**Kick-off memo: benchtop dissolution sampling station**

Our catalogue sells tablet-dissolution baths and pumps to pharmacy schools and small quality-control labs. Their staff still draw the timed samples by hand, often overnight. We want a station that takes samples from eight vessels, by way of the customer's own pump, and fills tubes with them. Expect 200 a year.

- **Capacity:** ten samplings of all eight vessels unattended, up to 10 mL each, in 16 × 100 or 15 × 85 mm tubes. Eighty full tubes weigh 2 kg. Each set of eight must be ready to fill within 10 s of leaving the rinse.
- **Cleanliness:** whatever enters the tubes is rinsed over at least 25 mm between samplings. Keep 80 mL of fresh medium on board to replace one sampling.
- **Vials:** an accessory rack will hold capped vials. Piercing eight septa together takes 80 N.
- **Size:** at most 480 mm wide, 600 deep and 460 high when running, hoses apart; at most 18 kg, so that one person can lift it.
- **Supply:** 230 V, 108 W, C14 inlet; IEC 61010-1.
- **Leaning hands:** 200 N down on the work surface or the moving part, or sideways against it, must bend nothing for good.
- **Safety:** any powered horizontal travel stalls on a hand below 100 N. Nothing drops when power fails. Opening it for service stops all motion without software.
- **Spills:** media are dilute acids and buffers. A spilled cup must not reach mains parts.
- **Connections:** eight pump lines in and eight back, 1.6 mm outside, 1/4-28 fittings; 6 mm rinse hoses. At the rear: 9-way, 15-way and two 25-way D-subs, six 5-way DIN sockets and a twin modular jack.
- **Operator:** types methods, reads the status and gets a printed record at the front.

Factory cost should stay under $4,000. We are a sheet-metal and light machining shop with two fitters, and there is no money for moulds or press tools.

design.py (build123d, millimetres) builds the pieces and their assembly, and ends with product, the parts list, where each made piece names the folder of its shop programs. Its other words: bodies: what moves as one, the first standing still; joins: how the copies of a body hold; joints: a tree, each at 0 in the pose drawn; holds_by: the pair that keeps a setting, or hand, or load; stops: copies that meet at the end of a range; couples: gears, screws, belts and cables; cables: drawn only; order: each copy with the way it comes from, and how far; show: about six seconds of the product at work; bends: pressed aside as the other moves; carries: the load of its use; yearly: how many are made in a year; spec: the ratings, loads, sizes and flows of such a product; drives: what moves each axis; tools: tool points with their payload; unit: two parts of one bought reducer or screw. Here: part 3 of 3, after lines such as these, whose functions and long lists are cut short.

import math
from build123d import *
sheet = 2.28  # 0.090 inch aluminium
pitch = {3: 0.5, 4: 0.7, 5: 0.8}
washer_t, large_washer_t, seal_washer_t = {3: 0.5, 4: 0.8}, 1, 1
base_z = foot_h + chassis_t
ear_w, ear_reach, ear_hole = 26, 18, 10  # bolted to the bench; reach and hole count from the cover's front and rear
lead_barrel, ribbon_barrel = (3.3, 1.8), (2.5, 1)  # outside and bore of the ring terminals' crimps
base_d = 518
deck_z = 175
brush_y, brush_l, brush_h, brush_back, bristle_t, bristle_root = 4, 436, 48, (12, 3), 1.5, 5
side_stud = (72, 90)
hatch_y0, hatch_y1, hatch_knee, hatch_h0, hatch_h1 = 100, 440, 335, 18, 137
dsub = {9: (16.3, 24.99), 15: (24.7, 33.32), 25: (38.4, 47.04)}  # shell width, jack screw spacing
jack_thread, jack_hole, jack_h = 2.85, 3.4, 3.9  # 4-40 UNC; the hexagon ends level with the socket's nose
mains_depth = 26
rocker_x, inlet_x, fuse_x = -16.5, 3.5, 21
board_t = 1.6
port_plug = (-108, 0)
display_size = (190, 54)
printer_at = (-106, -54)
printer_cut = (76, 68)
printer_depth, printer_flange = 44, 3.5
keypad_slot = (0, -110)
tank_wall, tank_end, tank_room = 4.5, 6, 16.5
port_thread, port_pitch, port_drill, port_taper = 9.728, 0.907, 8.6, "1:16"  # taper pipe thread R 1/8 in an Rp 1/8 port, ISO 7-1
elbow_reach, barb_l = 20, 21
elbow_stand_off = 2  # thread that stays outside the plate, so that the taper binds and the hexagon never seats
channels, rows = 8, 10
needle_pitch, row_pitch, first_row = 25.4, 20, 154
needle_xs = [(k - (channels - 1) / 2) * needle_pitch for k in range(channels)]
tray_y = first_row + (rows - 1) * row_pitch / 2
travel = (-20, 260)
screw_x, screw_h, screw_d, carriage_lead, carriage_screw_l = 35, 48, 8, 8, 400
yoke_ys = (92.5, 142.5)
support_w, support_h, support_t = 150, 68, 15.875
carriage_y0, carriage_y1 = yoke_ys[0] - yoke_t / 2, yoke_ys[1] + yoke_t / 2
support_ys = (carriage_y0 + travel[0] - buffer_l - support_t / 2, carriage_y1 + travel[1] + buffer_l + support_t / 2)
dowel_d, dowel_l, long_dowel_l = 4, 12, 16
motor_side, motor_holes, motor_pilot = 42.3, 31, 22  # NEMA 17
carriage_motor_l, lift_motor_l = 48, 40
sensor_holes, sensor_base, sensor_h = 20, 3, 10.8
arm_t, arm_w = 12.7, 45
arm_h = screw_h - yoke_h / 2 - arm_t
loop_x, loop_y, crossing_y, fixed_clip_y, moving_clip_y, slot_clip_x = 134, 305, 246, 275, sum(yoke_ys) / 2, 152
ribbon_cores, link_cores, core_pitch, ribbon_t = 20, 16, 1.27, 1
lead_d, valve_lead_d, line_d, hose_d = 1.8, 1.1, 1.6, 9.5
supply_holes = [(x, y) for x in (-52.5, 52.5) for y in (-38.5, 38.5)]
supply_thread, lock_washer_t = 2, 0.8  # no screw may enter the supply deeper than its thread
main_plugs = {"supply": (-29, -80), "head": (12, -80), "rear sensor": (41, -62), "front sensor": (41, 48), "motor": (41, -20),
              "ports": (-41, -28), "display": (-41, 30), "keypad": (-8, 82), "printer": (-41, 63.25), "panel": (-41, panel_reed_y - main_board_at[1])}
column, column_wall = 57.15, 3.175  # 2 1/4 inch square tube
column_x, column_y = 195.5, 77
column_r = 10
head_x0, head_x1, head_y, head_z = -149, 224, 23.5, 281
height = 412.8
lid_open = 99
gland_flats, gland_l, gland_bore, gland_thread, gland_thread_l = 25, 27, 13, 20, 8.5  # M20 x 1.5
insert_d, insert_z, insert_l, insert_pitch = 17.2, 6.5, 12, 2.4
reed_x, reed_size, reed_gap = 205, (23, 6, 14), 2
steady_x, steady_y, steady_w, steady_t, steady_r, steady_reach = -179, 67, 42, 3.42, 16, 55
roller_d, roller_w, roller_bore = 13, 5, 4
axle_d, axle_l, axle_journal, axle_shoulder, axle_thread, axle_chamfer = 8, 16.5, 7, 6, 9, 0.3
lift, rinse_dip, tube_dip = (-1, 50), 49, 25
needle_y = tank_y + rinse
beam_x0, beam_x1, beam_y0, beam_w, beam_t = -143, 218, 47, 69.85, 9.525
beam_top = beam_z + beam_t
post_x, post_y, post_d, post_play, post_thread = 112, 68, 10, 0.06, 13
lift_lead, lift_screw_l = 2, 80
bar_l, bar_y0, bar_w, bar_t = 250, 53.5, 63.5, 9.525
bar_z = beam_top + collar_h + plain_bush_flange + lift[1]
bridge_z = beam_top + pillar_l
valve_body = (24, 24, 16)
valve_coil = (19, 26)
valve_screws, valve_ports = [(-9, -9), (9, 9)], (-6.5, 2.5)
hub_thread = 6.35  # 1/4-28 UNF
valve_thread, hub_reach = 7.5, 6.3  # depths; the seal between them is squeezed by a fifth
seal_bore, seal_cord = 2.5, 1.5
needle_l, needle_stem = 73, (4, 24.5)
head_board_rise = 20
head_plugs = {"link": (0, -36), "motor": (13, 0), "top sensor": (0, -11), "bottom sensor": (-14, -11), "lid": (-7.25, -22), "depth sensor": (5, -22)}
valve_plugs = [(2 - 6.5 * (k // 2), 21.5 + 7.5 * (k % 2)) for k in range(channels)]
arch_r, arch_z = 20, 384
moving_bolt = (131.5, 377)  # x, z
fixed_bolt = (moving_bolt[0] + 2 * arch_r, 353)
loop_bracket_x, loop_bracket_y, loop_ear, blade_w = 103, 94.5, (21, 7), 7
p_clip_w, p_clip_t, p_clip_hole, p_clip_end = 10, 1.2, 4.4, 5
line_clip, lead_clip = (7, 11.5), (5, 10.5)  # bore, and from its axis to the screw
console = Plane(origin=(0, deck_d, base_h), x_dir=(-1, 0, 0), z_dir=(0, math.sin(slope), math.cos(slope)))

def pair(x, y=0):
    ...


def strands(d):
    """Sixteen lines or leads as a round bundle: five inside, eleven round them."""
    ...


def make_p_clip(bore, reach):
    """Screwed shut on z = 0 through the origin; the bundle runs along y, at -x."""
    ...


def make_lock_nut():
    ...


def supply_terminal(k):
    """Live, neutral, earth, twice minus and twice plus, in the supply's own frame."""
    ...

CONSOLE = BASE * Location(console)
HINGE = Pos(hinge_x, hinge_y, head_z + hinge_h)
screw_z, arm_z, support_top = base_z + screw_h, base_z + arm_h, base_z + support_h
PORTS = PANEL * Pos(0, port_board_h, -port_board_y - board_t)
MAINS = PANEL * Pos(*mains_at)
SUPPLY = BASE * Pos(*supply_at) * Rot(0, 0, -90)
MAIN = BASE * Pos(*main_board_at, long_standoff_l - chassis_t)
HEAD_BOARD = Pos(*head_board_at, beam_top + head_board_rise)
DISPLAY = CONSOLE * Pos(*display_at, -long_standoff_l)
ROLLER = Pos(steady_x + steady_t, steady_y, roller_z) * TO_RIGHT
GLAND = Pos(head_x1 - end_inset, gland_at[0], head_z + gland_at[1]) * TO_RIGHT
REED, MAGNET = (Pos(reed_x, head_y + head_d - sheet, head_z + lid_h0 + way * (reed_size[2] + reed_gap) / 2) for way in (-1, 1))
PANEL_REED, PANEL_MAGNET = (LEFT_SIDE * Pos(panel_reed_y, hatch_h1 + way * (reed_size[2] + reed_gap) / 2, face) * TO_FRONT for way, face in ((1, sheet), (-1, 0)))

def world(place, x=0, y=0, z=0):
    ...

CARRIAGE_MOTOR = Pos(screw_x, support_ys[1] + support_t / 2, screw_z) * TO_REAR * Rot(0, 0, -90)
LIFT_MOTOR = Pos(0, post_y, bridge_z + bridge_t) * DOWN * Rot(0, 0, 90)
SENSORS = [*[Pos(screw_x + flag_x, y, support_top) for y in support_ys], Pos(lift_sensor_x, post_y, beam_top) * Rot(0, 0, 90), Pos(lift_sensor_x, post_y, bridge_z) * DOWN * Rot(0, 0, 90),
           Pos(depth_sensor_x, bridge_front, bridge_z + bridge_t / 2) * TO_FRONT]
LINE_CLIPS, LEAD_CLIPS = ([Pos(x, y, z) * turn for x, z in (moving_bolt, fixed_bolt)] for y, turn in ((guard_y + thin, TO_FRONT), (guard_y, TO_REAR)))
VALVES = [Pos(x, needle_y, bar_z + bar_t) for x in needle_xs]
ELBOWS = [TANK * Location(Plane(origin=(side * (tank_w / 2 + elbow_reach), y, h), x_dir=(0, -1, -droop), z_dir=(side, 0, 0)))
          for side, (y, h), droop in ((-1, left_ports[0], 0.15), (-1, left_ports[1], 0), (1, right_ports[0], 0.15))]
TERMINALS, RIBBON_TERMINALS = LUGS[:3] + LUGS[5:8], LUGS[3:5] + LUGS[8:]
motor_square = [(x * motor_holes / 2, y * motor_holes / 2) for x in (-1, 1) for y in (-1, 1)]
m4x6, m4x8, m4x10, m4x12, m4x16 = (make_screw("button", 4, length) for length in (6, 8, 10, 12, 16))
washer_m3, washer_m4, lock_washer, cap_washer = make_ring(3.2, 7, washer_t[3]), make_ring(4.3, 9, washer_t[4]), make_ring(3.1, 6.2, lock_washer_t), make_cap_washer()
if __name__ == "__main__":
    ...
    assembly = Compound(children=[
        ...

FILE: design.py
        *[p * make_p_clip(*lead_clip) for p in LEAD_CLIPS],  # Lead clip
        *[p * Pos(0, 0, 2 * p_clip_t) * washer_m4 for p in (*LEAD_CLIPS, *LINE_CLIPS)],  # Loop washer
        *[p * Pos(0, 0, 2 * p_clip_t + washer_t[4]) * m4x16 for p in LEAD_CLIPS],  # Loop screw
        *[p * Pos(0, 0, 2 * p_clip_t + washer_t[4]) * make_lock_nut() for p in LINE_CLIPS],  # Loop nut
    ])


# ---------------------------------------------------------------- product

X, Y, Z, MINUS_X, MINUS_Y, MINUS_Z = [1, 0, 0], [0, 1, 0], [0, 0, 1], [-1, 0, 0], [0, -1, 0], [0, 0, -1]
white, blue, steel = "#dcdbe0 paint", "#6676d0 clear plastic", "stainless steel"
sheet_alloy, bar_alloy = "aluminium 5052-H32", "aluminium 6061-T6"
carriage_motor_name = "NEMA 17 lead screw stepper motor, 48 long, 2 A 0.55 N m, Tr8 x 8 x 400 with flanged nut"
lift_motor_name = "NEMA 17 lead screw stepper motor, 40 long, 1.7 A 0.42 N m, Tr8 x 2 cut to 80, with flanged nut"
mains_name = "IEC appliance inlet with two-pole switch and fuse drawer, C14, 250 V, fuse F 2 A 5 x 20, snap-in for a 2.5 mm panel"
supply_name = "enclosed switching power supply, 115 or 230 V in, 24 V 4.5 A 108 W out"
printer_name = "thermal panel printer 58 mm, 24 V 1.5 A, snap-in, with gasket and paper roll"
brush_name = f"self-adhesive strip brush, nylon bristles 45 long, cut to {brush_l}"
gland_name = "cable gland M20 x 1.5, nylon, with a multi-hole sealing insert for 16 x 1.6 mm"
valve_name = "three-way solenoid isolation valve, PEEK, 24 V 2.5 W, ports 1/4-28"


def some(name, first, last=None):
    """The copies 1 to first, or first to last."""
    return [f"{name}-{k}" for k in (range(first, last + 1) if last else range(1, first + 1))]


def thread(male, d, start, end, lead=None):
    return {"male": male, "d": d, "pitch": lead or pitch[d], "from": list(start), "to": list(end)}


def bought(name, material, finish, grams, **more):
    return {"bought": name, "material": material, "finish": finish, "grams": grams, **more}


def motor_pieces(axis, name, length, stator_grams, screw_grams):
    return {
        f"{axis} motor": bought(name, "die-cast aluminium", "aluminium", 54, threads=[thread(False, 3, (x, y, 0), (x, y, -4.5)) for x, y in motor_square]),
        f"{axis} stator": bought(name, "laminated steel", "black paint", stator_grams),
        f"{axis} lead screw": bought(name, "stainless steel 304", "rolled steel", screw_grams, threads=[thread(True, screw_d, (0, 0, 3), (0, 0, length), 2)]),
        f"{axis} nut": bought(name, "brass", "brass", 14, threads=[thread(False, screw_d, (0, 0, -10), (0, 0, 5), 2)]),
    }


def dsub_pieces(piece, ways):
    name = f"D-sub socket {ways} ways, straight board mount, raised, 4-40 pillars"
    pillars = [thread(False, jack_thread, (x, 0, -sheet), (x, 0, -sheet - 7), 0.635) for x, _ in pair(dsub[ways][1] / 2)]
    return {piece: bought(name, "tinned steel", "nickel", 4 + ways / 5, threads=pillars), f"{piece} insert": bought(name, "pbt", "black plastic", ways / 4)}


made = {
    (sheet_alloy, white): ["Cover", "Left side", "Service panel", "Right side", "Head housing", "Head left end", "Head right end", "Lid", "Lid end", "Steady", "Left locator", "Right locator"],
    (sheet_alloy, "aluminium"): ["Chassis", "Port bracket", "Supply hood", "Stripper", "Line guard"],
    (sheet_alloy, "black anodised aluminium"): ["Flag", "Loop bracket"],
    (bar_alloy, white): ["Column", "Column foot", "Column cap"],
    (bar_alloy, "aluminium"): ["Bearing support", "Motor support", "Yoke", "Arm", "Beam", "Bridge", "Bridge pillar", "Needle bar", "Bush sleeve"],
    ("aluminium 6063-T6", white): ["Rail"],
    ("aluminium 6061-T4", "black gloss paint"): ["Rim"],
    ("stainless steel 303", steel): ["Post", "Roller axle", "Tray pin"],
    ("acrylic", blue): ["Reservoir floor", "Reservoir wall", "Reservoir divider", "Reservoir left end", "Reservoir right end"],
    ("acrylic", "#5664b4 plastic"): ["Reservoir rib", "Reservoir weir"],
    ("acrylic", "clear"): ["Display window", "Tray base", "Tray post", "Tray top"],
    ("FR4", "green"): ["Main board", "Port board", "Head board"],
}

standard = {
    "ISO7380 M3x6": ["Main board screw", "Port board screw", "Head board screw", "Display screw", "Flag screw", "Rail screw"],
    "ISO7380 M3x8": ["Supply screw", "Rim screw", "Guard screw", "Loop bracket screw"],
    "ISO7380 M3x10": ["Carriage nut screw", "Lift nut screw", "Lift motor screw", "Sleeve screw"],
    "ISO7380 M4x6": ["Panel screw"],
    "ISO7380 M4x8": ["Foot screw", "Earth screw", "Tray pin screw"],
    "ISO7380 M4x10": ["Clip screw", "Cover screw", "Hood screw"],
    "ISO7380 M4x12": ["Bridge screw"],
    "ISO7380 M4x16": ["Steady screw", "Pillar screw", "Loop screw"],
    "ISO7380 M5x12": ["Axle screw", "Stop screw"],
    "ISO7380 M5x16": ["Support screw", "Post screw"],
    "ISO7380 M5x25": ["Yoke screw"],
    "ISO4762 M3x8": ["Sensor screw"],
    "ISO4762 M3x16": ["Carriage motor screw"],
    "ISO4762 M3x25": ["Valve screw"],
    "ISO4762 M5x20": ["Column screw"],
    "ISO4762 M5x25": ["Beam screw"],
    "ISO7045 M4x8": ["Deck screw"],
    "ISO10642 M3x8": ["Stripper screw"],
    "ISO4026 M5x10": ["Shaft screw"],
    "ISO7089 M3": ["Supply washer"],
    "ISO7089 M4": ["Clip washer", "Steady washer", "Loop washer"],
    "ISO10511 M4": ["Loop nut"],
    "ISO2338 4x12": ["Support dowel", "Yoke dowel", "Column dowel"],
    "ISO2338 4x16": ["Head dowel"],
    "DIN6799 3.2": ["Roller clip"],
    "CLINCH M4": ["Cover nut", "Bracket nut", "Locator nut", "Panel nut", "Hood nut"],
    "STANDOFF M3x10": ["Port standoff"],
    "STANDOFF M3x12": ["Main standoff", "Display standoff"],
    "STUD M4x12": ["Earth stud"],
    "BEARING 608": ["Screw bearing outer ring", "Screw bearing inner ring"],
    "BEARING 624": ["Roller outer ring", "Roller inner ring"],
}
pieces = {
    **{name: {"folder": name.lower().replace(" ", "_"), "material": material, "finish": finish} for (material, finish), names in made.items() for name in names},
    **{name: {"bought": size} for size, names in standard.items() for name in names},
    **motor_pieces("Carriage", carriage_motor_name, carriage_screw_l, 310, 131),
    **motor_pieces("Lift", lift_motor_name, lift_screw_l, 220, 29),
    **dsub_pieces("Calibration socket", 9), **dsub_pieces("Auxiliary socket", 15), **dsub_pieces("Serial socket", 25),
    "Hinge stud": {"bought": "STUD M3x8", "finish": white},  # its flush head is coated with the sheet
    "Hinge nut": bought("serrated flange nut M3, flange 8, stainless", "stainless steel 304", steel, 0.7, threads=[thread(False, 3, (0, 0, 0), (0, 0, 3.7))]),
    "Earth nut": bought("serrated flange nut M4, class 8, zinc plated", "steel, class 8", "zinc steel", 1.5, threads=[thread(False, 4, (0, 0, 0), (0, 0, 4.6))]),
    "Supply lock washer": bought("spring lock washer M3, DIN 127 B, 3.1 x 6.2 x 0.8", "spring steel", "zinc steel", 0.1),
    **{name: bought("large or penny washer ISO7093 M5, 15 x 1, zinc steel", "steel", "zinc steel", 1.2) for name in ("Axle washer", "Stop washer")},
    "Deck sealing washer": bought("bonded sealing washer M3, 3.1 x 7 x 1, stainless with an EPDM lip", "stainless steel 304", steel, 0.2),
    "Pin sealing washer": bought("bonded sealing washer M4, 4.1 x 9 x 1, stainless with an EPDM lip", "stainless steel 304", steel, 0.3),
    "Brush back": bought(brush_name, "aluminium", "aluminium", 33),
    "Brush bristles": bought(brush_name, "pa6", "black plastic", 15, flexible=True),
    "Line gland": bought(gland_name, "pa6", "light grey plastic", 11, threads=[thread(True, gland_thread, (0, 0, 0), (0, 0, -gland_thread_l), 1.5)]),
    "Gland insert": bought(gland_name, "EPDM rubber", "black rubber", 2.8),
    **{name: bought(f"moulded nylon loop clamp for a {bore} mm bundle, screw M4", "pa6", "black plastic", grams) for name, (bore, _), grams in (("Line clip", line_clip, 0.7), ("Lead clip", lead_clip, 0.6))},
    "Gland nut": bought("gland locknut M20 x 1.5, nylon", "pa6", "light grey plastic", 2, threads=[thread(False, gland_thread, (0, 0, 0), (0, 0, 6), 1.5)]),
    **{name: bought("reed switch, normally open, 24 V 0.5 A, closes within 8 mm, self-adhesive, with leads", "abs", "white plastic", 3) for name in ("Lid switch", "Panel switch")},
    **{name: bought("magnet in a case for the reed switch, self-adhesive", "abs and ferrite", "white plastic", 4) for name in ("Lid magnet", "Panel magnet")},
    "Needle seal": {"bought": f"ORING {seal_bore}x{seal_cord}", "material": "FKM rubber"},
    "Foot": bought("rubber foot 20 x 10, screw hole M4, 9 kg", "rubber", "black rubber", 2.8),
    "Foot washer": bought("rubber foot 20 x 10, screw hole M4, 9 kg", "zinc steel", "zinc steel", 0.6),
    "Buffer": bought("rubber foot with stud 10 x 8, M4 x 10, 4 kg", "rubber", "black rubber", 0.5),
    "Buffer stud": bought("rubber foot with stud 10 x 8, M4 x 10, 4 kg", "zinc steel", "zinc steel", 1.4, threads=[thread(True, 4, (0, 0, 0), (0, 0, 10))]),
    "Cable clip": bought("nylon flat cable clamp for a 25.4 mm ribbon, two holes M4, black", "pa6", "black plastic", 1.5),
    "Cable bush": bought("nylon snap bushing for an 18 mm hole in 9.5 mm plate, 16 long", "pa6", "black plastic", 1.5),
    "Earth terminal": bought("bare crimp ring terminal M4, 0.5-1.5 mm2", "copper, tinned", "tin", 0.6),
    "Ribbon earth terminal": bought("bare crimp ring terminal M4, 0.1-0.5 mm2", "copper, tinned", "tin", 0.5),
    "Terminal cover": bought(supply_name, "pc", "clear", 2),
    "Supply": bought(supply_name, "aluminium", "aluminium", 340, threads=[thread(False, 3, (x, y, 0), (x, y, supply_thread)) for x, y in supply_holes]),
    "Guide shaft": bought("hardened and ground linear shaft 16 h6 x 400, 60 HRC", "bearing steel", "ground steel", 631),
    "Ball bush": bought("linear ball bush 16 x 28 x 37, standard, 774 N", "bearing steel", "ground steel", 69),
    "Circlip": bought("external retaining ring for the ball bush, groove 27 x 1.6", "spring steel", "blackened spring steel", 2.7),
    "Bar bush": bought("flanged plain bush 10 x 12 x 10, flange 18, plastic", "filled pa6 with solid lubricant", "dark grey plastic", 0.7),
    "Limit sensor": bought("slotted optical switch, 5 mm gap, 5 V 20 mA, with leads", "pc", "black plastic", 2),
    "Valve": bought(valve_name, "peek", "#c9b48e plastic", 12, threads=[thread(False, hub_thread, (0, 0, 0), (0, 0, valve_thread), 0.907)]),
    "Valve coil": bought(valve_name, "steel and copper", "nickel", 40),
    "Needle": bought("double-barrel vented sampling needle, hub 1/4-28", "stainless steel 316", steel, 6, threads=[thread(True, hub_thread, (0, 0, 0), (0, 0, hub_reach), 0.907)]),
    "Board spacer": bought("brass board spacer M3 x 20, male and female", "brass", "brass", 4, threads=[thread(True, 3, (0, 0, 0), (0, 0, -6)), thread(False, 3, (0, 0, head_board_rise), (0, 0, head_board_rise - 7))]),
    "Fixed hinge leaf": bought("continuous hinge leaf 19 x 1.2, 355.6 long, tight knuckles", "stainless steel 304", steel, 85),
    "Moving hinge leaf": bought("continuous hinge leaf 19 x 1.2, 355.6 long, free knuckles", "stainless steel 304", steel, 85),
    "Hinge pin": bought("continuous hinge pin 3.2 x 355.6", "stainless steel 304", steel, 23),
    "Jack screw": bought("D-sub jack screw 4-40 x 7.9", "brass", "nickel", 1, threads=[thread(True, jack_thread, (0, 0, 0), (0, 0, -7.9), 0.635)]),
    "DIN socket": bought("DIN socket 5 ways 180 degrees, straight board mount", "pbt", "black plastic", 6),
    "Twin jack": bought("twin modular jack 6P6C, straight board mount", "pbt", "#4a505c plastic", 7),
    "Mains module": bought(mains_name, "pa6", "black plastic", 38),
    "Mains rocker": bought(mains_name, "pc", "black plastic", 2),
    "Display": bought("character LCD module 40 x 4, 190 x 54, 5 V 0.2 A", "FR4 and steel", "black paint", 110),
    "Display glass": bought("character LCD module 40 x 4, 190 x 54, 5 V 0.2 A", "glass", "#86a83c plastic", 25),
    "Keypad": bought("sealed membrane keyboard, typewriter layout, self-adhesive", "polyester", "#55606e plastic", 30),
    "Keys": bought("sealed membrane keyboard, typewriter layout, self-adhesive", "polyester", "light grey plastic", 6),
    "Printer": bought(printer_name, "abs", "dark grey plastic", 190),
    "Printer gasket": bought(printer_name, "closed-cell EPDM foam", "black rubber", 0.4),
    "Screw cap": bought("snap-on screw cap 16 mm", "ldpe", "#e4e0da plastic", 0.7),
    "Cap washer": bought("cup washer M4 for a snap-on screw cap", "stainless steel 304", steel, 0.8),
    "Hose elbow": bought("elbow hose barb fitting, taper thread R1/8, hose 6 mm, polypropylene", "pp", "black plastic", 2,
                         threads=[{**thread(True, port_thread, (0, 0, elbow_stand_off - elbow_reach), (0, 0, -elbow_reach - tank_end), port_pitch), "taper": port_taper}]),
    "Port cap": bought("push-on cap for a 6 mm hose barb, 13 deep, EPDM", "EPDM rubber", "black rubber", 0.5),
}


def joined(copies, to, how):
    return [[copy, to if isinstance(to, str) else to[k], how] for k, copy in enumerate(copies)]


ports = ["Calibration socket-1", "Calibration socket insert-1", "Auxiliary socket-1", "Auxiliary socket insert-1", *some("Serial socket", 2), *some("Serial socket insert", 2), *some("DIN socket", 6), "Twin jack-1"]
long_walls = [*some("Reservoir wall", 2), "Reservoir divider-1"]
# Screws in metal get medium threadlocker. Rail, rim and locators are bedded in a bead of silicone, as are the deck screws' heads and cup washers, and the screws under the deck have sealing washers.
# Earth points are masked from paint and anodising.
joins = [
    *joined([*some("Earth stud", 3), *some("Main standoff", 6)], "Chassis-1", "press"),
    *joined([*some("Cover nut", 6), *some("Locator nut", 4), *some("Display standoff", 4)], "Cover-1", "press"),
    *joined(["Left side-1", "Right side-1"], "Cover-1", "weld"),  # TIG, dressed before coating, as are head, lid and column
    *joined(["Head left end-1", "Head right end-1"], "Head housing-1", "weld"),
    *joined(some("Lid end", 2), "Lid-1", "weld"),
    *joined(["Column foot-1", "Column cap-1"], "Column-1", "weld"),
    *joined(["Earth stud-4", *some("Panel nut", 7)], "Left side-1", "press"),
    ["Earth stud-5", "Service panel-1", "press"],
    *joined(some("Hood nut", 2), "Supply hood-1", "press"),
    ["Brush back-1", "Right side-1", "glue"],
    ["Brush bristles-1", "Brush back-1", "crimp"],
    *joined(some("Bracket nut", 2), some("Port bracket", 2), "press"),
    *joined(some("Port standoff", 4), sorted(2 * some("Port bracket", 2)), "press"),
    *joined(ports, "Port board-1", "solder"),
    *joined(["Mains module-1", "Printer-1"], "Cover-1", "snap"),
    *joined(["Keypad-1", "Display window-1"], "Cover-1", "glue"),
    *joined(["Lid switch-1", "Lid magnet-1"], ["Head housing-1", "Lid-1"], "glue"),
    *joined(["Panel switch-1", "Panel magnet-1"], ["Left side-1", "Service panel-1"], "glue"),
    *joined(some("Screw cap", 6), some("Cap washer", 6), "snap"),
    *joined(some("Support dowel", 4), 2 * ["Bearing support-1"] + 2 * ["Motor support-1"], "press"),
    *joined([*some("Yoke dowel", 4), *some("Column dowel", 2)], "Arm-1", "press"),
    *joined(some("Head dowel", 2), "Column cap-1", "press"),
    ["Screw bearing outer ring-1", "Bearing support-1", "press"],
    ["Roller clip-1", "Roller axle-1", "snap"],
    *joined(some("Circlip", 8), 2 * some("Ball bush", 4), "snap"),
    *joined(some("Bar bush", 4), 2 * some("Bush sleeve", 2), "press"),
    *joined(some("Hinge stud", 4), "Head housing-1", "press"),
    *joined(some("Hinge stud", 5, 8), "Lid-1", "press"),
    ["Cable bush-1", "Beam-1", "snap"],
    ["Hinge pin-1", "Fixed hinge leaf-1", "press"],
    *joined([*long_walls, "Reservoir left end-1", "Reservoir right end-1", "Reservoir weir-1"], "Reservoir floor-1", "glue"),  # two-part acrylic cement, which fills the cut edges' gaps; all plates are annealed first
    *joined(long_walls, "Reservoir left end-1", "glue"),
    *joined(long_walls, "Reservoir right end-1", "glue"),
    *joined([*some("Reservoir rib", 2), "Reservoir weir-1"], "Reservoir divider-1", "glue"),
    ["Reservoir weir-1", "Reservoir wall-1", "glue"],
    ["Port cap-1", "Hose elbow-2", "press"],
    *joined(some("Tray post", 4), "Tray base-1", "glue"),
    *joined(some("Tray post", 4), "Tray top-1", "glue"),
    *joined(["Reservoir floor-1", "Tray base-1"], "Cover-1", "rests"),
]


def loop_clamp(k):
    """The moving (1) or fixed (2) pair of clips, with their bolt."""
    return [f"Line clip-{k}", f"Lead clip-{k}", f"Loop washer-{k}", f"Loop washer-{k + 2}", f"Loop screw-{k}", f"Loop nut-{k}"]


bodies = {
    "base": ["Chassis-1"],
    "carriage screw": ["Carriage lead screw-1", "Screw bearing inner ring-1"],
    "carriage": ["Arm-1", *some("Yoke", 2), *some("Yoke dowel", 4), *some("Yoke screw", 4), *some("Ball bush", 4), *some("Circlip", 8), "Flag-1", *some("Flag screw", 2),
                 "Carriage nut-1", *some("Carriage nut screw", 4), *some("Cable clip", 2, 3), *some("Clip washer", 3, 6), *some("Clip screw", 3, 6),
                 "Column foot-1", "Column-1", "Column cap-1", *some("Column dowel", 2), *some("Head dowel", 2), *some("Column screw", 4),
                 "Head housing-1", "Head left end-1", "Head right end-1", "Line gland-1", "Gland insert-1", "Gland nut-1", "Lid switch-1", "Fixed hinge leaf-1", "Hinge pin-1", *some("Hinge stud", 4), *some("Hinge nut", 4),
                 "Steady-1", *some("Steady washer", 2), *some("Steady screw", 2), "Roller axle-1", "Axle washer-1", "Axle screw-1", "Roller inner ring-1", "Roller clip-1",
                 "Beam-1", *some("Beam screw", 4), "Cable bush-1", "Stripper-1", *some("Stripper screw", 2), *some("Post", 2), *some("Post screw", 2),
                 *some("Stop washer", 2), *some("Stop screw", 2), *some("Bridge pillar", 2), *some("Pillar screw", 2), "Bridge-1", *some("Bridge screw", 2),
                 "Lift motor-1", "Lift stator-1", *some("Lift motor screw", 4), *some("Limit sensor", 3, 5), *some("Sensor screw", 5, 10),
                 *some("Board spacer", 4), "Head board-1", *some("Head board screw", 2), "Line guard-1", *some("Guard screw", 2), *loop_clamp(2), *some("Ribbon earth terminal", 3, 4), "Earth screw-1"],
    "roller": ["Roller outer ring-1"],
    "lift screw": ["Lift lead screw-1"],
    "needle bar": ["Needle bar-1", *some("Bush sleeve", 2), *some("Sleeve screw", 8), *some("Bar bush", 4), "Lift nut-1", *some("Lift nut screw", 4),
                   "Loop bracket-1", *some("Loop bracket screw", 2), *loop_clamp(1), *some("Valve", 8), *some("Valve coil", 8), *some("Valve screw", 16), *some("Needle seal", 8), *some("Needle", 8)],
    "lid": ["Lid-1", *some("Lid end", 2), "Lid magnet-1", "Moving hinge leaf-1", *some("Hinge stud", 5, 8), *some("Hinge nut", 5, 8)],
    "rocker": ["Mains rocker-1"],
}


def put(copies, way, distance):
    return {"put": [copies] if isinstance(copies, str) else copies, "from": way, "travel": distance}


def lead(copies, *moves):
    return {"put": [copies] if isinstance(copies, str) else copies, "path": list(moves)}


def group(name, first, *steps):
    return {"group": name, "steps": [{"put": [first] if isinstance(first, str) else first}, *steps]}


def clipped(name, plate, k):
    """A plate with its pair of clips, which are wrapped round lines and leads before it is set in."""
    line, leads, rear_washer, front_washer, screw, nut = loop_clamp(k)
    return group(name, plate, lead(leads, [0, -3, 0], [0, 0, 70]), *[put(copy, MINUS_Y, 25) for copy in (rear_washer, screw)], *[put(copy, Y, 25) for copy in (line, front_washer, nut)])


outward, inward = list(console.z_dir), list(-console.z_dir)
order = [
    {"put": ["Chassis-1"]},
    put([*some("Earth stud", 3), *some("Main standoff", 6)], MINUS_Z, 20),
    put([*some("Foot", 4), *some("Foot washer", 4)], MINUS_Z, 20),
    put(some("Foot screw", 4), MINUS_Z, 20),
    group("carriage", "Arm-1",
          put(some("Yoke dowel", 4), Z, 20),
          put(some("Column dowel", 2), MINUS_Z, 20),
          *[step for k in (1, 2) for step in (
              group(f"yoke {k}", f"Yoke-{k}",
                    put(some("Ball bush", 2 * k - 1, 2 * k), Y, 40),
                    put(some("Circlip", 2 * k - 1, 2 * k), MINUS_Y, 15),
                    put(some("Circlip", 2 * k + 3, 2 * k + 4), Y, 15)),
              put(f"@yoke {k}", Z, 50))],
          put(some("Yoke screw", 4), MINUS_Z, 30),
          put(["Flag-1", *some("Cable clip", 2, 3)], Z, 50),
          put(some("Clip washer", 3, 6), Z, 50),
          put([*some("Flag screw", 2), *some("Clip screw", 3, 6)], Z, 50),
          put("Carriage nut-1", Y, 30),
          put(some("Carriage nut screw", 4), Y, 30),
          put(some("Guide shaft", 2), Y, 160),
          group("motor end", "Motor support-1",
                put(some("Support dowel", 3, 4), MINUS_Z, 20),
                put([*some("Buffer", 3, 4), *some("Buffer stud", 3, 4)], MINUS_Y, 20),
                put(["Carriage motor-1", "Carriage stator-1", "Carriage lead screw-1"], Y, 410),
                put(some("Carriage motor screw", 4), MINUS_Y, 410)),
          put("@motor end", Y, 410),
          group("bearing end", "Bearing support-1",
                put(some("Support dowel", 2), MINUS_Z, 20),
                put([*some("Buffer", 2), *some("Buffer stud", 2)], Y, 20),
                put(["Screw bearing outer ring-1", "Screw bearing inner ring-1"], MINUS_Y, 20)),
          put("@bearing end", MINUS_Y, 40)),
    put("@carriage", Z, 40),
    put(some("Support screw", 4), MINUS_Z, 30),
    put([*some("Shaft screw", 4), *some("Limit sensor", 2)], Z, 40),
    put(some("Sensor screw", 4), Z, 30),
    put(["Supply-1", "Terminal cover-1", "Main board-1", "Cable clip-1", *some("Earth terminal", 3)], Z, 90),
    *[put(some(name, 4), MINUS_Z, 20) for name in ("Supply washer", "Supply lock washer", "Supply screw")],
    put([*some("Main board screw", 6), *some("Clip washer", 2), "Ribbon earth terminal-1"], Z, 90),
    put("Ribbon earth terminal-2", Z, 90),
    put([*some("Earth nut", 3), *some("Clip screw", 2)], Z, 90),
    group("hood", "Supply hood-1", lead(some("Hood nut", 2), [0, 0, 10], [120, 0, 0])),
    lead("@hood", [0, 0, 2], [-60, 0, 0]),
    put(some("Hood screw", 2), MINUS_Z, 20),
    group("cover", "Cover-1",
          lead(some("Cover nut", 6), [0, 0, 10], [320, 0, 0]),
          lead(some("Locator nut", 4), [0, 0, -180]),
          put(some("Display standoff", 4), outward, 30),
          group("left side", "Left side-1", put("Earth stud-4", MINUS_X, 20), put(some("Panel nut", 7), X, 20)),
          put("@left side", MINUS_X, 20),
          put("Right side-1", X, 20),
          lead(["Brush back-1", "Brush bristles-1"], [-20, 0, 0], [0, 30, 0], [0, 0, -80]),
          *[lead(copy, [20, 0, 0], [0, 0, -110]) for copy in ("Earth terminal-4", "Earth terminal-5", "Earth nut-4")],
          put(["Rail-1", "Left locator-1", "Right locator-1", *some("Tray pin", 2)], Z, 30),
          put("Rim-1", Z, 60),
          *[lead(copies, [0, 0, -30], [0, 30, 0], [-20, 0, 0], [0, 0, -160]) for copies in (some("Deck sealing washer", 5, 9), some("Rim screw", 5))],
          *[lead(copies, [0, 0, -30], [20, 0, 0], [0, 0, -160]) for copies in (some("Deck sealing washer", 4), some("Rail screw", 4))],
          *[put(some(name, 2), MINUS_Z, 180) for name in ("Pin sealing washer", "Tray pin screw")],
          lead("Panel switch-1", [20, 0, 0], [0, 0, -170]),
          group("ports", "Port board-1",
                put(ports, MINUS_Y, 30),
                *[step for k in (1, 2) for step in (
                    group(f"bracket {k}", f"Port bracket-{k}",
                          lead(f"Bracket nut-{k}", [0, 0, -5], [0, -25, 0]),
                          put(some("Port standoff", 2 * k - 1, 2 * k), Y, 20)),
                    put(f"@bracket {k}", Y, 30))],
                put(some("Port board screw", 4), MINUS_Y, 30)),
          lead("@ports", [0, 8, 0], [0, 0, -20], [0, 70, 0], [-4, 0, 0], [0, 30, 0], [0, 0, -170]),
          put(some("Jack screw", 8), MINUS_Y, 45),
          *[put(some(name, 6), Z, 60) for name in ("Cap washer", "Deck screw", "Screw cap")],
          put(["Display-1", "Display glass-1"], inward, 190),
          put(some("Display screw", 4), inward, 190),
          put(["Display window-1", "Keypad-1", "Keys-1", "Printer-1", "Printer gasket-1"], outward, 60)),
    put("@cover", Z, 110),
    put(some("Cover screw", 6), MINUS_Z, 20),
    put(["Mains module-1", "Mains rocker-1"], MINUS_Y, 45),  # its three leads are drawn out through the cut-out and plugged on first
    group("panel", "Service panel-1", put("Earth stud-5", MINUS_X, 20), put("Earth terminal-6", X, 20), put("Earth nut-5", X, 20), put("Panel magnet-1", X, 20)),
    put("@panel", MINUS_X, 30),
    put(some("Panel screw", 7), MINUS_X, 20),
    group("reservoir", "Reservoir floor-1",
          put("Reservoir divider-1", Z, 20),
          put([*some("Reservoir rib", 2), "Reservoir weir-1"], Z, 110),
          put("Reservoir wall-1", MINUS_Y, 20),
          put("Reservoir wall-2", Y, 20),
          put("Reservoir left end-1", MINUS_X, 20),
          put("Reservoir right end-1", X, 20),
          put(some("Hose elbow", 2), MINUS_X, 20),
          put("Hose elbow-3", X, 20),
          put("Port cap-1", MINUS_Y, 20)),
    put("@reservoir", Z, 70),
    group("tray", "Tray base-1",
          put(some("Tray post", 4), Z, 20),
          put("Tray top-1", Z, 20)),
    put("@tray", Z, 110),
    group("column", "Column-1", put("Column foot-1", MINUS_Z, 20), put("Column cap-1", Z, 20), put(some("Head dowel", 2), Z, 20)),
    lead("@column", [0, 0, -dowel_l / 2 - 0.5], [70, 0, 0]),
    put(some("Column screw", 4), MINUS_Z, 30),
    group("head", "Head housing-1",
          put(some("Hinge stud", 4), MINUS_Y, 20),
          put("Head left end-1", MINUS_X, 20),
          put("Head right end-1", X, 20),
          lead("Fixed hinge leaf-1", [0, 15, 0], [0, 0, 40]),
          lead(some("Hinge nut", 4), [0, 15, 0], [0, 0, 40])),
    put("@head", Z, 20),
    group("lift", "Beam-1",
          put("Stripper-1", MINUS_Z, 20),
          put(some("Stripper screw", 2), MINUS_Z, 20),
          put([*some("Post", 2), *some("Bridge pillar", 2), "Limit sensor-3"], Z, 20),
          put([*some("Post screw", 2), *some("Pillar screw", 2)], MINUS_Z, 20),
          put(some("Sensor screw", 5, 6), Z, 20),
          group("needle bar", "Needle bar-1",
                put([*some("Bush sleeve", 2), "Lift nut-1"], Z, 40),
                put([*some("Bar bush", 2), *some("Lift nut screw", 4), *some("Sleeve screw", 5, 8)], Z, 60),
                put(some("Bar bush", 3, 4), MINUS_Z, 30)),
          put("@needle bar", Z, 100),
          put(some("Sleeve screw", 4), Z, 60),  # tightened with the bar down on the collars, so that the left sleeve takes the posts' pitch
          *[put(some(name, 2), Z, 30) for name in ("Stop washer", "Stop screw")],
          group("bridge", "Bridge-1",
                put(["Lift motor-1", "Lift stator-1", "Lift lead screw-1"], Z, 90),
                put([*some("Lift motor screw", 4), "Limit sensor-4"], MINUS_Z, 90),
                put(some("Sensor screw", 7, 8), MINUS_Z, 90),
                put("Limit sensor-5", Y, 20),
                put(some("Sensor screw", 9, 10), Y, 20)),
          put("@bridge", Z, 110),
          put(some("Bridge screw", 2), Z, 50)),
    put("@lift", Z, 120),
    put([*some("Beam screw", 4), "Cable bush-1", *some("Board spacer", 4), "Ribbon earth terminal-3"], Z, 130),
    put("Ribbon earth terminal-4", Z, 130),
    put("Earth screw-1", Z, 130),
    put("Head board-1", Z, 105),
    put(some("Head board screw", 2), Z, 110),
    *[step for k in range(1, channels + 1) for step in (
        group(f"valve {k}", [f"Valve-{k}", f"Valve coil-{k}"], put(f"Needle seal-{k}", MINUS_Z, 20), put(f"Needle-{k}", MINUS_Z, 20)),
        put(f"@valve {k}", Z, 130))],
    put(some("Valve screw", 2 * channels), Z, 60),
    put(["Line gland-1", "Gland insert-1"], X, 30),
    lead("Gland nut-1", [-14, 0, 0], [0, 0, 80]),
    lead("Lid switch-1", [0, -5, 0], [0, 0, 40]),
    clipped("moving clips", "Loop bracket-1", 1),
    lead("@moving clips", [0, 0, 1], [0, 8, 0], [0, 0, 60]),
    put(some("Loop bracket screw", 2), Z, 60),
    clipped("fixed clips", "Line guard-1", 2),
    put("@fixed clips", Z, 120),
    put(some("Guard screw", 2), Z, 110),
    group("steady", "Steady-1",
          group("roller", "Roller axle-1",
                put(["Roller inner ring-1", "Roller outer ring-1"], X, 20),
                put("Roller clip-1", MINUS_Y, 20)),
          put("@roller", X, 60),
          *[put(copy, MINUS_X, 20) for copy in ("Axle washer-1", "Axle screw-1")]),
    put("@steady", MINUS_Y, 110),
    *[lead(some(name, 2), [0, 0, -20], [0, -110, 0]) for name in ("Steady washer", "Steady screw")],
    group("lid", "Lid-1",
          put(some("Hinge stud", 5, 8), MINUS_Y, 20),
          put("Lid end-1", MINUS_X, 20),
          put("Lid end-2", X, 20),
          lead("Moving hinge leaf-1", [0, 15, 0], [0, 0, -40]),
          lead(some("Hinge nut", 5, 8), [0, 15, 0], [0, 0, -40]),
          lead("Lid magnet-1", [0, -5, 0], [0, 0, -40])),
    put("@lid", Z, 50),
    put("Hinge pin-1", X, 420),
]


def run(body, radius, *corners):
    """Points along straight runs that are joined by arcs, each with its direction."""
    points = [Vector(corner) for corner in corners]
    ways = [(b - a).normalized() for a, b in zip(points, points[1:])]
    stations = [(points[0], ways[0])]
    for corner, before, after in zip(points[1:], ways, ways[1:]):
        half = math.radians(before.get_angle(after)) / 2
        reach, rise = radius * math.tan(half), radius / math.cos(half) - radius
        stations += [(corner - before * reach, before), (corner + (after - before).normalized() * rise, (before + after).normalized()), (corner + after * reach, after)]
    stations.append((points[-1], ways[-1]))
    return [[body, list(point), list(way)] for k, (point, way) in enumerate(stations) if k == 0 or (point - stations[k - 1][0]).length > 0.5]


def wire(d, colour, *runs):
    """Each run is a body and the corners on it; between two runs the wire hangs free."""
    return {"d": d, "finish": f"{colour} plastic", "through": [point for body, *corners in runs for point in run(body, 3.3 * d, *corners)]}


def hose(elbow, *points):
    """Clear PVC hose 6 x 9.5."""
    points = [Vector(point) for point in (world(elbow, barb_l - 13), world(elbow, barb_l + 4), *points)]
    ways = [(points[min(k + 1, len(points) - 1)] - points[max(k - 1, 0)]).normalized() for k in range(len(points))]
    return {"d": hose_d, "finish": "clear", "through": [["base", list(point), list(way)] for point, way in zip(points, ways)]}


def up(x, y, h):
    return x, y, base_z + h


def plug(board, at, rise):
    """A plug's place on a board, and the corner above it."""
    return world(board, *at, board_t), world(board, *at, rise)


def main_plug(name, h):
    return plug(MAIN, main_plugs[name], base_z + h - MAIN.position.Z)


def crimp(terminal, barrel, reach, beside=0):
    """A lead's end in a terminal's barrel, and the corner before it."""
    return world(terminal, 8, 0, barrel[0] / 2), world(terminal, reach, beside, barrel[0] / 2)


def lug(k):
    return crimp(TERMINALS[k], lead_barrel, 22)


def inlet_lead(colour, x, y, corner, terminal):
    """Its insulated receptacle pushes onto a tab of the inlet. The bight lets that be done outside the panel."""
    tab, far = (Vector(world(MAINS, inlet_x + x, y, -mains_depth - length)) for length in (8, 50))
    back = far + (-20, -30, 0)
    return wire(lead_d, colour, ("base", tab, far, far + (-20, 0, 0), back, (corner[0], back.Y, back.Z), corner, terminal))


def to_supply(k):
    x, y, z = supply_terminal(k)
    return world(SUPPLY, x + 17, y, z - 1), world(SUPPLY, x + 3.3, y, z - 1)


def to_motor(motor, length):
    return world(motor, 0, -motor_side - 6, 5.4 - length), world(motor, 0, 6 - motor_side / 2, 5.4 - length)


def to_sensor(k, end):
    return world(SENSORS[k], end * (sensor_holes / 2 + 16), 0, sensor_base / 2), world(SENSORS[k], end * (sensor_holes / 2 + 3), 0, sensor_base / 2)


def direct_current(k, colour, side):
    on_board, above = (Vector(point) + (side * 2, 0, 0) for point in main_plug("supply", 42))
    corner, terminal = to_supply(k)
    return wire(lead_d, colour, ("base", on_board, above, up(*corner[:2], 42), corner, terminal))


def moving_core(k, colour, start, end):
    """A core of the high-flex ribbon, which is too stiff edgewise to stray. It is taped across the floor, rolls in a loop of R14 between
    the clamps on chassis and arm, is folded along the arm, and rises in the column as a bundle."""
    beside = (k - (ribbon_cores - 1) / 2) * core_pitch
    x, y, floor, shelf = loop_x + beside, column_y - beside, ribbon_t / 2, arm_h + arm_t + ribbon_t / 2
    radius, bundled = (shelf - floor) / 2, (column_x + core_pitch * (k % 4 - 1.5), column_y + core_pitch * (2 - k // 4), end[0][2])
    cable = wire(ribbon_t, colour, ("base", *start, up(start[-1][0], crossing_y - beside, floor), up(x, crossing_y - beside, floor), up(x, fixed_clip_y, floor)),
                 ("carriage", up(x, carriage_y1, shelf), up(x, y, shelf), up(column_x, y, shelf), bundled, *end))
    loop = run("base", radius, up(x, fixed_clip_y + 10, floor), up(x, loop_y + radius, floor), up(x, loop_y + radius, shelf), up(x, loop_y, shelf))
    cable["through"] = [*[p for p in cable["through"] if p[0] == "base"], *loop, *[p for p in cable["through"] if p[0] == "carriage"]]
    return cable


def link_core(k):
    """From the main board's header to the head board's."""
    start, end = ([(x + (k - (link_cores - 1) / 2) * core_pitch, y, z) for x, y, z in points] for points in (main_plug("head", 26), plug(HEAD_BOARD, head_plugs["link"], 42)))
    return moving_core(k, "grey", start, end[::-1])


def earth_core(k):
    """The ribbon's last four cores earth the head. They are split off at each end and crimped in pairs, 0.28 mm2 to a terminal."""
    outer, side = (ribbon_cores - 1 - k) // 2, (-1) ** k * core_pitch / 2
    start, end = crimp(RIBBON_TERMINALS[outer], ribbon_barrel, 15, side), crimp(RIBBON_TERMINALS[2 + outer], ribbon_barrel, 22, side)
    return moving_core(k, earth, start, ((*end[1][:2], beam_top + 24 + side), *end[::-1]))


def rolling_loop(clips, clip, u, v):
    """Up through the clip on the bar, over a free arch, and down through the fixed clip. The arch is drawn with the bar up; it keeps its radius and length,
    and rolls down by half of the dip, to just above the fixed clip. u is the strand's place toward the arch's inside, v along y.
    Returns x and y in the moving clip, the arch's points, and x and y in the fixed clip."""
    (rising, y, _), (falling, _, end) = (world(place, -clip[1], 0, clip[0] / 2 + p_clip_t) for place in clips)
    rising, falling, y, top = rising + u, falling - u, y + v, arch_z + arch_r - u
    arch = run("carriage", arch_r - u, (rising, y, arch_z), (rising, y, top), (falling, y, top), (falling, y, end + p_clip_w / 2))
    return (rising, y), [["needle bar", *arch[0][1:]], *arch[1:]], (falling, y)


def valve_lead(k):
    """High-flex lead. The sixteen are laced into one bundle over the coils, which turns up into the clip behind the loop bracket."""
    valve, side, turn_r, bend = k // 2, (-1) ** k, 7, 3.3 * valve_lead_d
    u, v = sorted(strands(valve_lead_d), key=lambda place: -place[1])[k]
    (rising, y), arch, (falling, _) = rolling_loop(LEAD_CLIPS, lead_clip, u, v)
    x, top = needle_xs[valve] + side, bar_z + bar_t + valve_body[2] + valve_coil[1]
    lane, down, mouth = top + 6 - u, rising - 2 * (turn_r + u), moving_bolt[1] - p_clip_w / 2
    over_coils = run("needle bar", bend, (x, needle_y, top), (x, needle_y, lane), (x + 8, y, lane), (down, y, lane), (down, y, top - 10))
    turn = run("needle bar", turn_r + u, (down, y, mouth), (down, y, mouth - turn_r - u), (rising, y, mouth - turn_r - u), (rising, y, moving_bolt[1]))
    on_board, above = plug(HEAD_BOARD, (valve_plugs[valve][0], valve_plugs[valve][1] + side), 16)
    to_board = run("carriage", bend, (falling, y, fixed_bolt[1] - p_clip_w / 2), (falling, y, fixed_bolt[1] - p_clip_w), above, on_board)
    return {"d": valve_lead_d, "finish": "red plastic" if side > 0 else "black plastic", "through": over_coils + turn + arch + to_board}


def sample_line(k):
    """PTFE line 1.6 mm: the even ones come from the vessels, the odd ones return to them."""
    x, y, z = world(VALVES[k // 2], valve_ports[k % 2], valve_body[1] / 2 + 6, valve_body[2] - 5)
    u, v = sorted(strands(line_d), reverse=True)[k]
    (rising, clip_y), arch, (falling, _) = rolling_loop(LINE_CLIPS, line_clip, u, v)
    lane_y, lane_z, level, spread = y + 11 + v, z - 15 - u, GLAND.position.Z - u, insert_pitch / line_d
    on_bar = run("needle bar", 3.3 * line_d, (x, y, z), (x, lane_y, z), (x, lane_y, lane_z), (loop_bracket_x, lane_y, lane_z), (rising, clip_y, lane_z), (rising, clip_y, moving_bolt[1]))
    to_gland = run("carriage", 12 + u, (falling, clip_y, fixed_bolt[1] - p_clip_w / 2), (falling, clip_y, level), (falling + arch_r, clip_y, level))
    in_gland = run("carriage", 0, *[world(GLAND, spread * u, spread * v, reach) for reach in (-gland_thread_l - 6, gland_l)])
    return {"d": line_d, "finish": "clear PTFE hose", "through": on_bar + arch + to_gland + in_gland}


# Supply rails
#   mains 115 or 230 V, 2 A: inlet with fuse F 2 A and two-pole switch -> supply; earth to chassis, supply, cover, service panel and head
#   24 V, 4.5 A from the supply, fused on the main board: motor drivers, valves (8 x 0.1 A) and printer (1.5 A)
#   5 V, 1 A from the main board's converter: processor, clock, display, port board and carriage sensors
#   5 V, 0.5 A from the head board's converter: shift register and lift sensors
# Loads and inputs
#   carriage motor: driver A1 on the main board, 4-core lead; set to 0.5 A rms, which gives 0.14 N m, so that the carriage stalls on a hand at 70 N
#   lift motor: driver A2 on the main board, moving cable (26 AWG, 2 A a core and contact), head board, 4-core lead; set to 1 A rms, which holds with 0.25 N m.
#     At 15 mm/s it pulls out at 70 to 80% of that: 160 N at the least with a dry nut, 230 N at the most with a greased one
#   valves: shift register and eight transistors with flyback diodes on the head board, two leads each, all with 24 V on pin 1
#   carriage sensors: inputs of the main board; lift sensors: head board and moving cable; a 3-core lead each. The depth sensor shares the bottom sensor's core,
#     which falls at 24 mm of dip and rises at 46; the valves open only after that fall
#   lid switch: a plug on the head board that no valve's lead fits, and a core of its own in the moving cable. With the lid open or that core broken, both drivers
#     sleep, whatever the processor does; an open lid also breaks the valves' common return. The processor reads it through a transistor,
#     which it can't drive backward, and homes both axes before it goes on
#   panel switch: a plug on the main board, in series with the lid switch's core, so that both drivers also sleep with the service panel off or that plug out
#   the keypad's stop key resets both drivers and the port board's outputs to pumps and injector, and the processor blanks the valve register; the mains switch cuts all
#   display, keypad, printer and port board: a keyed plug each on the main board
#   there is no brake, encoder or fan: the lift screw locks itself, and both axes count steps from their sensors
earth = "#9cb82c"
printer_plug = [world(CONSOLE, printer_at[0] + printer_cut[0] / 2 + reach, printer_at[1], 8 - printer_depth) for reach in (170, 0)]
motor_lane = [(x, post_y + 16, bridge_z + 22) for x in (130, 90)]
depth_plug, lid_plug = plug(HEAD_BOARD, head_plugs["depth sensor"], 25), plug(HEAD_BOARD, head_plugs["lid"], 33)
depth_lane = [(depth_plug[1][0], to_sensor(4, 1)[0][1], z) for z in (depth_plug[1][2], to_sensor(4, 1)[0][2])]
lid_lane = [(reed_x, lid_plug[1][1], z) for z in (lid_plug[1][2], REED.position.Z)]
cables = [
    inlet_lead("brown", -2, -7, *to_supply(0)),
    inlet_lead("blue", -2, 7, *to_supply(1)),
    inlet_lead(earth, 2, 0, *lug(0)[::-1]),
    wire(lead_d, earth, ("base", *lug(1), up(*lug(1)[1][:2], 18.5), *to_supply(2))),
    wire(lead_d, earth, ("base", *lug(2), up(*lug(2)[1][:2], side_stud[1]), up(-90, 110, side_stud[1]), *lug(3)[::-1])),  # 330 long, so that the cover lifts off with it fast
    wire(lead_d, earth, ("base", lug(4)[0], up(*lug(4)[1][:2], hatch_h1), up(lug(4)[1][0], 200, hatch_h1), *lug(5)[::-1])),
    *[earth_core(k) for k in range(link_cores, ribbon_cores)],
    direct_current(4, "black", 1),
    direct_current(5, "red", -1),
    *[link_core(k) for k in range(link_cores)],
    wire(4, "grey", ("base", *main_plug("motor", screw_h), up(-63, to_motor(CARRIAGE_MOTOR, carriage_motor_l)[0][1], screw_h), to_motor(CARRIAGE_MOTOR, carriage_motor_l)[1])),
    *[wire(2.5, "grey", ("base", *main_plug(name, support_h + sensor_base / 2), up(-63, support_ys[k], support_h + sensor_base / 2), to_sensor(k, -1)[1]))
      for k, name in enumerate(("rear sensor", "front sensor"))],
    wire(5, "grey", ("base", *main_plug("ports", 100), world(PORTS, *port_plug, -45), world(PORTS, *port_plug))),
    wire(4, "grey", ("base", *main_plug("display", 60), *[world(DISPLAY, display_size[0] / 2 - 8, 0, -board_t - z) for z in (34, 8)])),
    wire(1, "grey", ("base", *main_plug("keypad", 76), world(CONSOLE, *keypad_slot, -20), world(CONSOLE, *keypad_slot))),
    wire(3.5, "grey", ("base", *main_plug("printer", 80), *printer_plug)),
    wire(2, "white", ("base", *main_plug("panel", PANEL_REED.position.Z - base_z), world(PANEL_REED, 0, -reed_size[1]))),
    wire(4, "grey", ("carriage", *plug(HEAD_BOARD, head_plugs["motor"], 72), *motor_lane, *to_motor(LIFT_MOTOR, lift_motor_l))),
    wire(2.5, "grey", ("carriage", *plug(HEAD_BOARD, head_plugs["bottom sensor"], 24), (*to_sensor(2, -1)[0][:2], beam_top + head_board_rise + 24), *to_sensor(2, -1))),
    wire(2.5, "grey", ("carriage", *plug(HEAD_BOARD, head_plugs["top sensor"], 48), Vector(to_sensor(3, 1)[0]) + (14, 0, 0), *to_sensor(3, 1))),
    wire(2.5, "grey", ("carriage", *depth_plug, *depth_lane, to_sensor(4, 1)[1])),
    wire(2, "white", ("carriage", *lid_plug, *lid_lane, world(REED, 0, -reed_size[1]))),
    *[valve_lead(k) for k in range(2 * channels)],
    *[sample_line(k) for k in range(2 * channels)],
    # The pump feeds the rinse at the right and drains the well at the left. The third elbow takes the optional media pump; without it that elbow is capped
    hose(ELBOWS[2], (135, 44, 190), (129, 16, 190), (118, -3, 184), (102, -12, 171), (85, -13, 158), (57, -14, 140), (-8, -14, 109), (-57, -16, 92), (-115, -18, 83),
         (-155, -14, 86), (-182, -4, 92), (-208, 10, 92), (-238, 26, 82), (-285, 45, 55), (-345, 75, 20), (-365, 120, 5), (-330, 152, 5), (-246, 176, 5), (-200, 185, 5)),
    hose(ELBOWS[0], (-149, 55, 210), (-165, 22, 201), (-183, -1, 188), (-204, -12, 169), (-232, -12, 143), (-275, 5, 90), (-305, 45, 35), (-314, 102, 15), (-309, 160, 15),
         (-307, 227, 5), (-291, 287, 5), (-280, 320, 5)),
]

product = {
    "name": "Dissolution sampling station 8000",

    "yearly": 200,
    "pieces": pieces,
    "bodies": bodies,
    "joins": joins,
    "joints": [
        {"name": "carriage", "type": "slide", "on": "base", "moves": "carriage", "at": [screw_x, sum(yoke_ys) / 2, screw_z], "axis": Y, "range": list(travel)},
        {"name": "needles", "type": "slide", "on": "carriage", "moves": "needle bar", "at": [0, post_y, bar_z], "axis": MINUS_Z, "range": list(lift)},
        {"name": "lid", "type": "hinge", "on": "carriage", "moves": "lid", "at": world(HINGE), "axis": X, "range": [0, lid_open], "holds_by": "hand"},
        {"name": "carriage screw", "type": "hinge", "on": "base", "moves": "carriage screw", "at": world(CARRIAGE_MOTOR), "axis": Y},
        {"name": "lift screw", "type": "hinge", "on": "carriage", "moves": "lift screw", "at": world(LIFT_MOTOR), "axis": MINUS_Z},
        {"name": "roller", "type": "hinge", "on": "carriage", "moves": "roller", "at": world(ROLLER, z=axle_l + roller_w / 2), "axis": X},
        {"name": "mains switch", "type": "hinge", "on": "base", "moves": "rocker", "at": world(MAINS, rocker_x, 0, 1.5), "axis": Z, "range": [0, 18], "holds_by": ["Mains rocker-1", "Mains module-1"]},
    ],
    "stops": [
        {"joint": "carriage", "at": travel[0], "between": ["Yoke-1", "Buffer-1"]},
        {"joint": "carriage", "at": travel[1], "between": ["Yoke-2", "Buffer-3"]},
        {"joint": "needles", "at": lift[0], "between": ["Bar bush-1", "Stop washer-1"]},
        {"joint": "needles", "at": lift[1], "between": ["Bar bush-3", "Post-1"]},
        {"joint": "lid", "at": 0, "between": ["Lid-1", "Head housing-1"]},
        {"joint": "lid", "at": lid_open, "between": ["Lid-1", "Head housing-1"]},
    ],
    "couples": [
        {"follows": "carriage screw", "drive": "carriage", "ratio": -360 / carriage_lead, "between": ["Carriage lead screw-1", "Carriage nut-1"], "unit": True},
        {"follows": "lift screw", "drive": "needles", "ratio": -360 / lift_lead, "between": ["Lift lead screw-1", "Lift nut-1"], "unit": True},
        {"follows": "roller", "drive": "carriage", "between": ["Roller outer ring-1", "Rail-1"], "friction": True},
    ],
    "bends": [["Brush bristles-1", "Arm-1"]],
    "drives": [
        {"joint": "carriage", "by": ["Carriage motor-1", "Carriage lead screw-1"], "rated": 50, "peak": 70, "speed": 50},  # about 25 N are needed
        {"joint": "needles", "by": ["Lift motor-1", "Lift lead screw-1"], "rated": 120, "peak": 160, "speed": 15},  # eight septa and the bushes' friction, less the bar's weight, need about 95 N
    ],
    "tools": [{"on": "Needle bar-1", "at": [0, needle_y, bar_z + bar_t - needle_l], "payload_kg": 0.2}],
    "carries": [{"on": ["Tray base-1"], "newtons": 20}],  # eighty full tubes
    "cables": cables,
    "order": order,
    "show": [
        {"move": {"needles": rinse_dip}, "seconds": 0.6},
        {"move": {"needles": 0}, "seconds": 0.5},
        {"move": {"carriage": first_row - needle_y}, "seconds": 0.6},
        {"move": {"needles": tube_dip}, "seconds": 0.5},
        {"move": {"needles": 0}, "seconds": 0.5},
        {"move": {"carriage": first_row + (rows - 1) * row_pitch - needle_y}, "seconds": 0.9},
        {"move": {"needles": tube_dip}, "seconds": 0.5},
        {"move": {"needles": 0}, "seconds": 0.5},
        {"move": {"carriage": 0}, "seconds": 1},
        {"move": {"lid": 95}, "seconds": 0.7},
        {"move": {"lid": 0}, "seconds": 0.6},
    ],
    "spec": {"size": [431.8, base_d + 2 * ear_reach, height], "grams": 16300, "volts": 230, "watts": 108,
             "loads": [{"on": "Needle bar-1", "newtons": 80, "way": Z},  # eight septa
                       {"on": "Needle bar-1", "newtons": 230, "way": Z},  # the lift at stall
                       {"on": "Beam-1", "newtons": 200, "way": MINUS_Z, "at": [beam_x0, steady_y, beam_top]},  # a hand that leans on the head's free end
                       {"on": "Cover-1", "newtons": 200, "way": MINUS_Z, "at": [0, tray_y, deck_z]},
                       {"on": "Column-1", "newtons": 200, "way": MINUS_X, "at": [column_x + column / 2, column_y, head_z - column_r]}]},
}
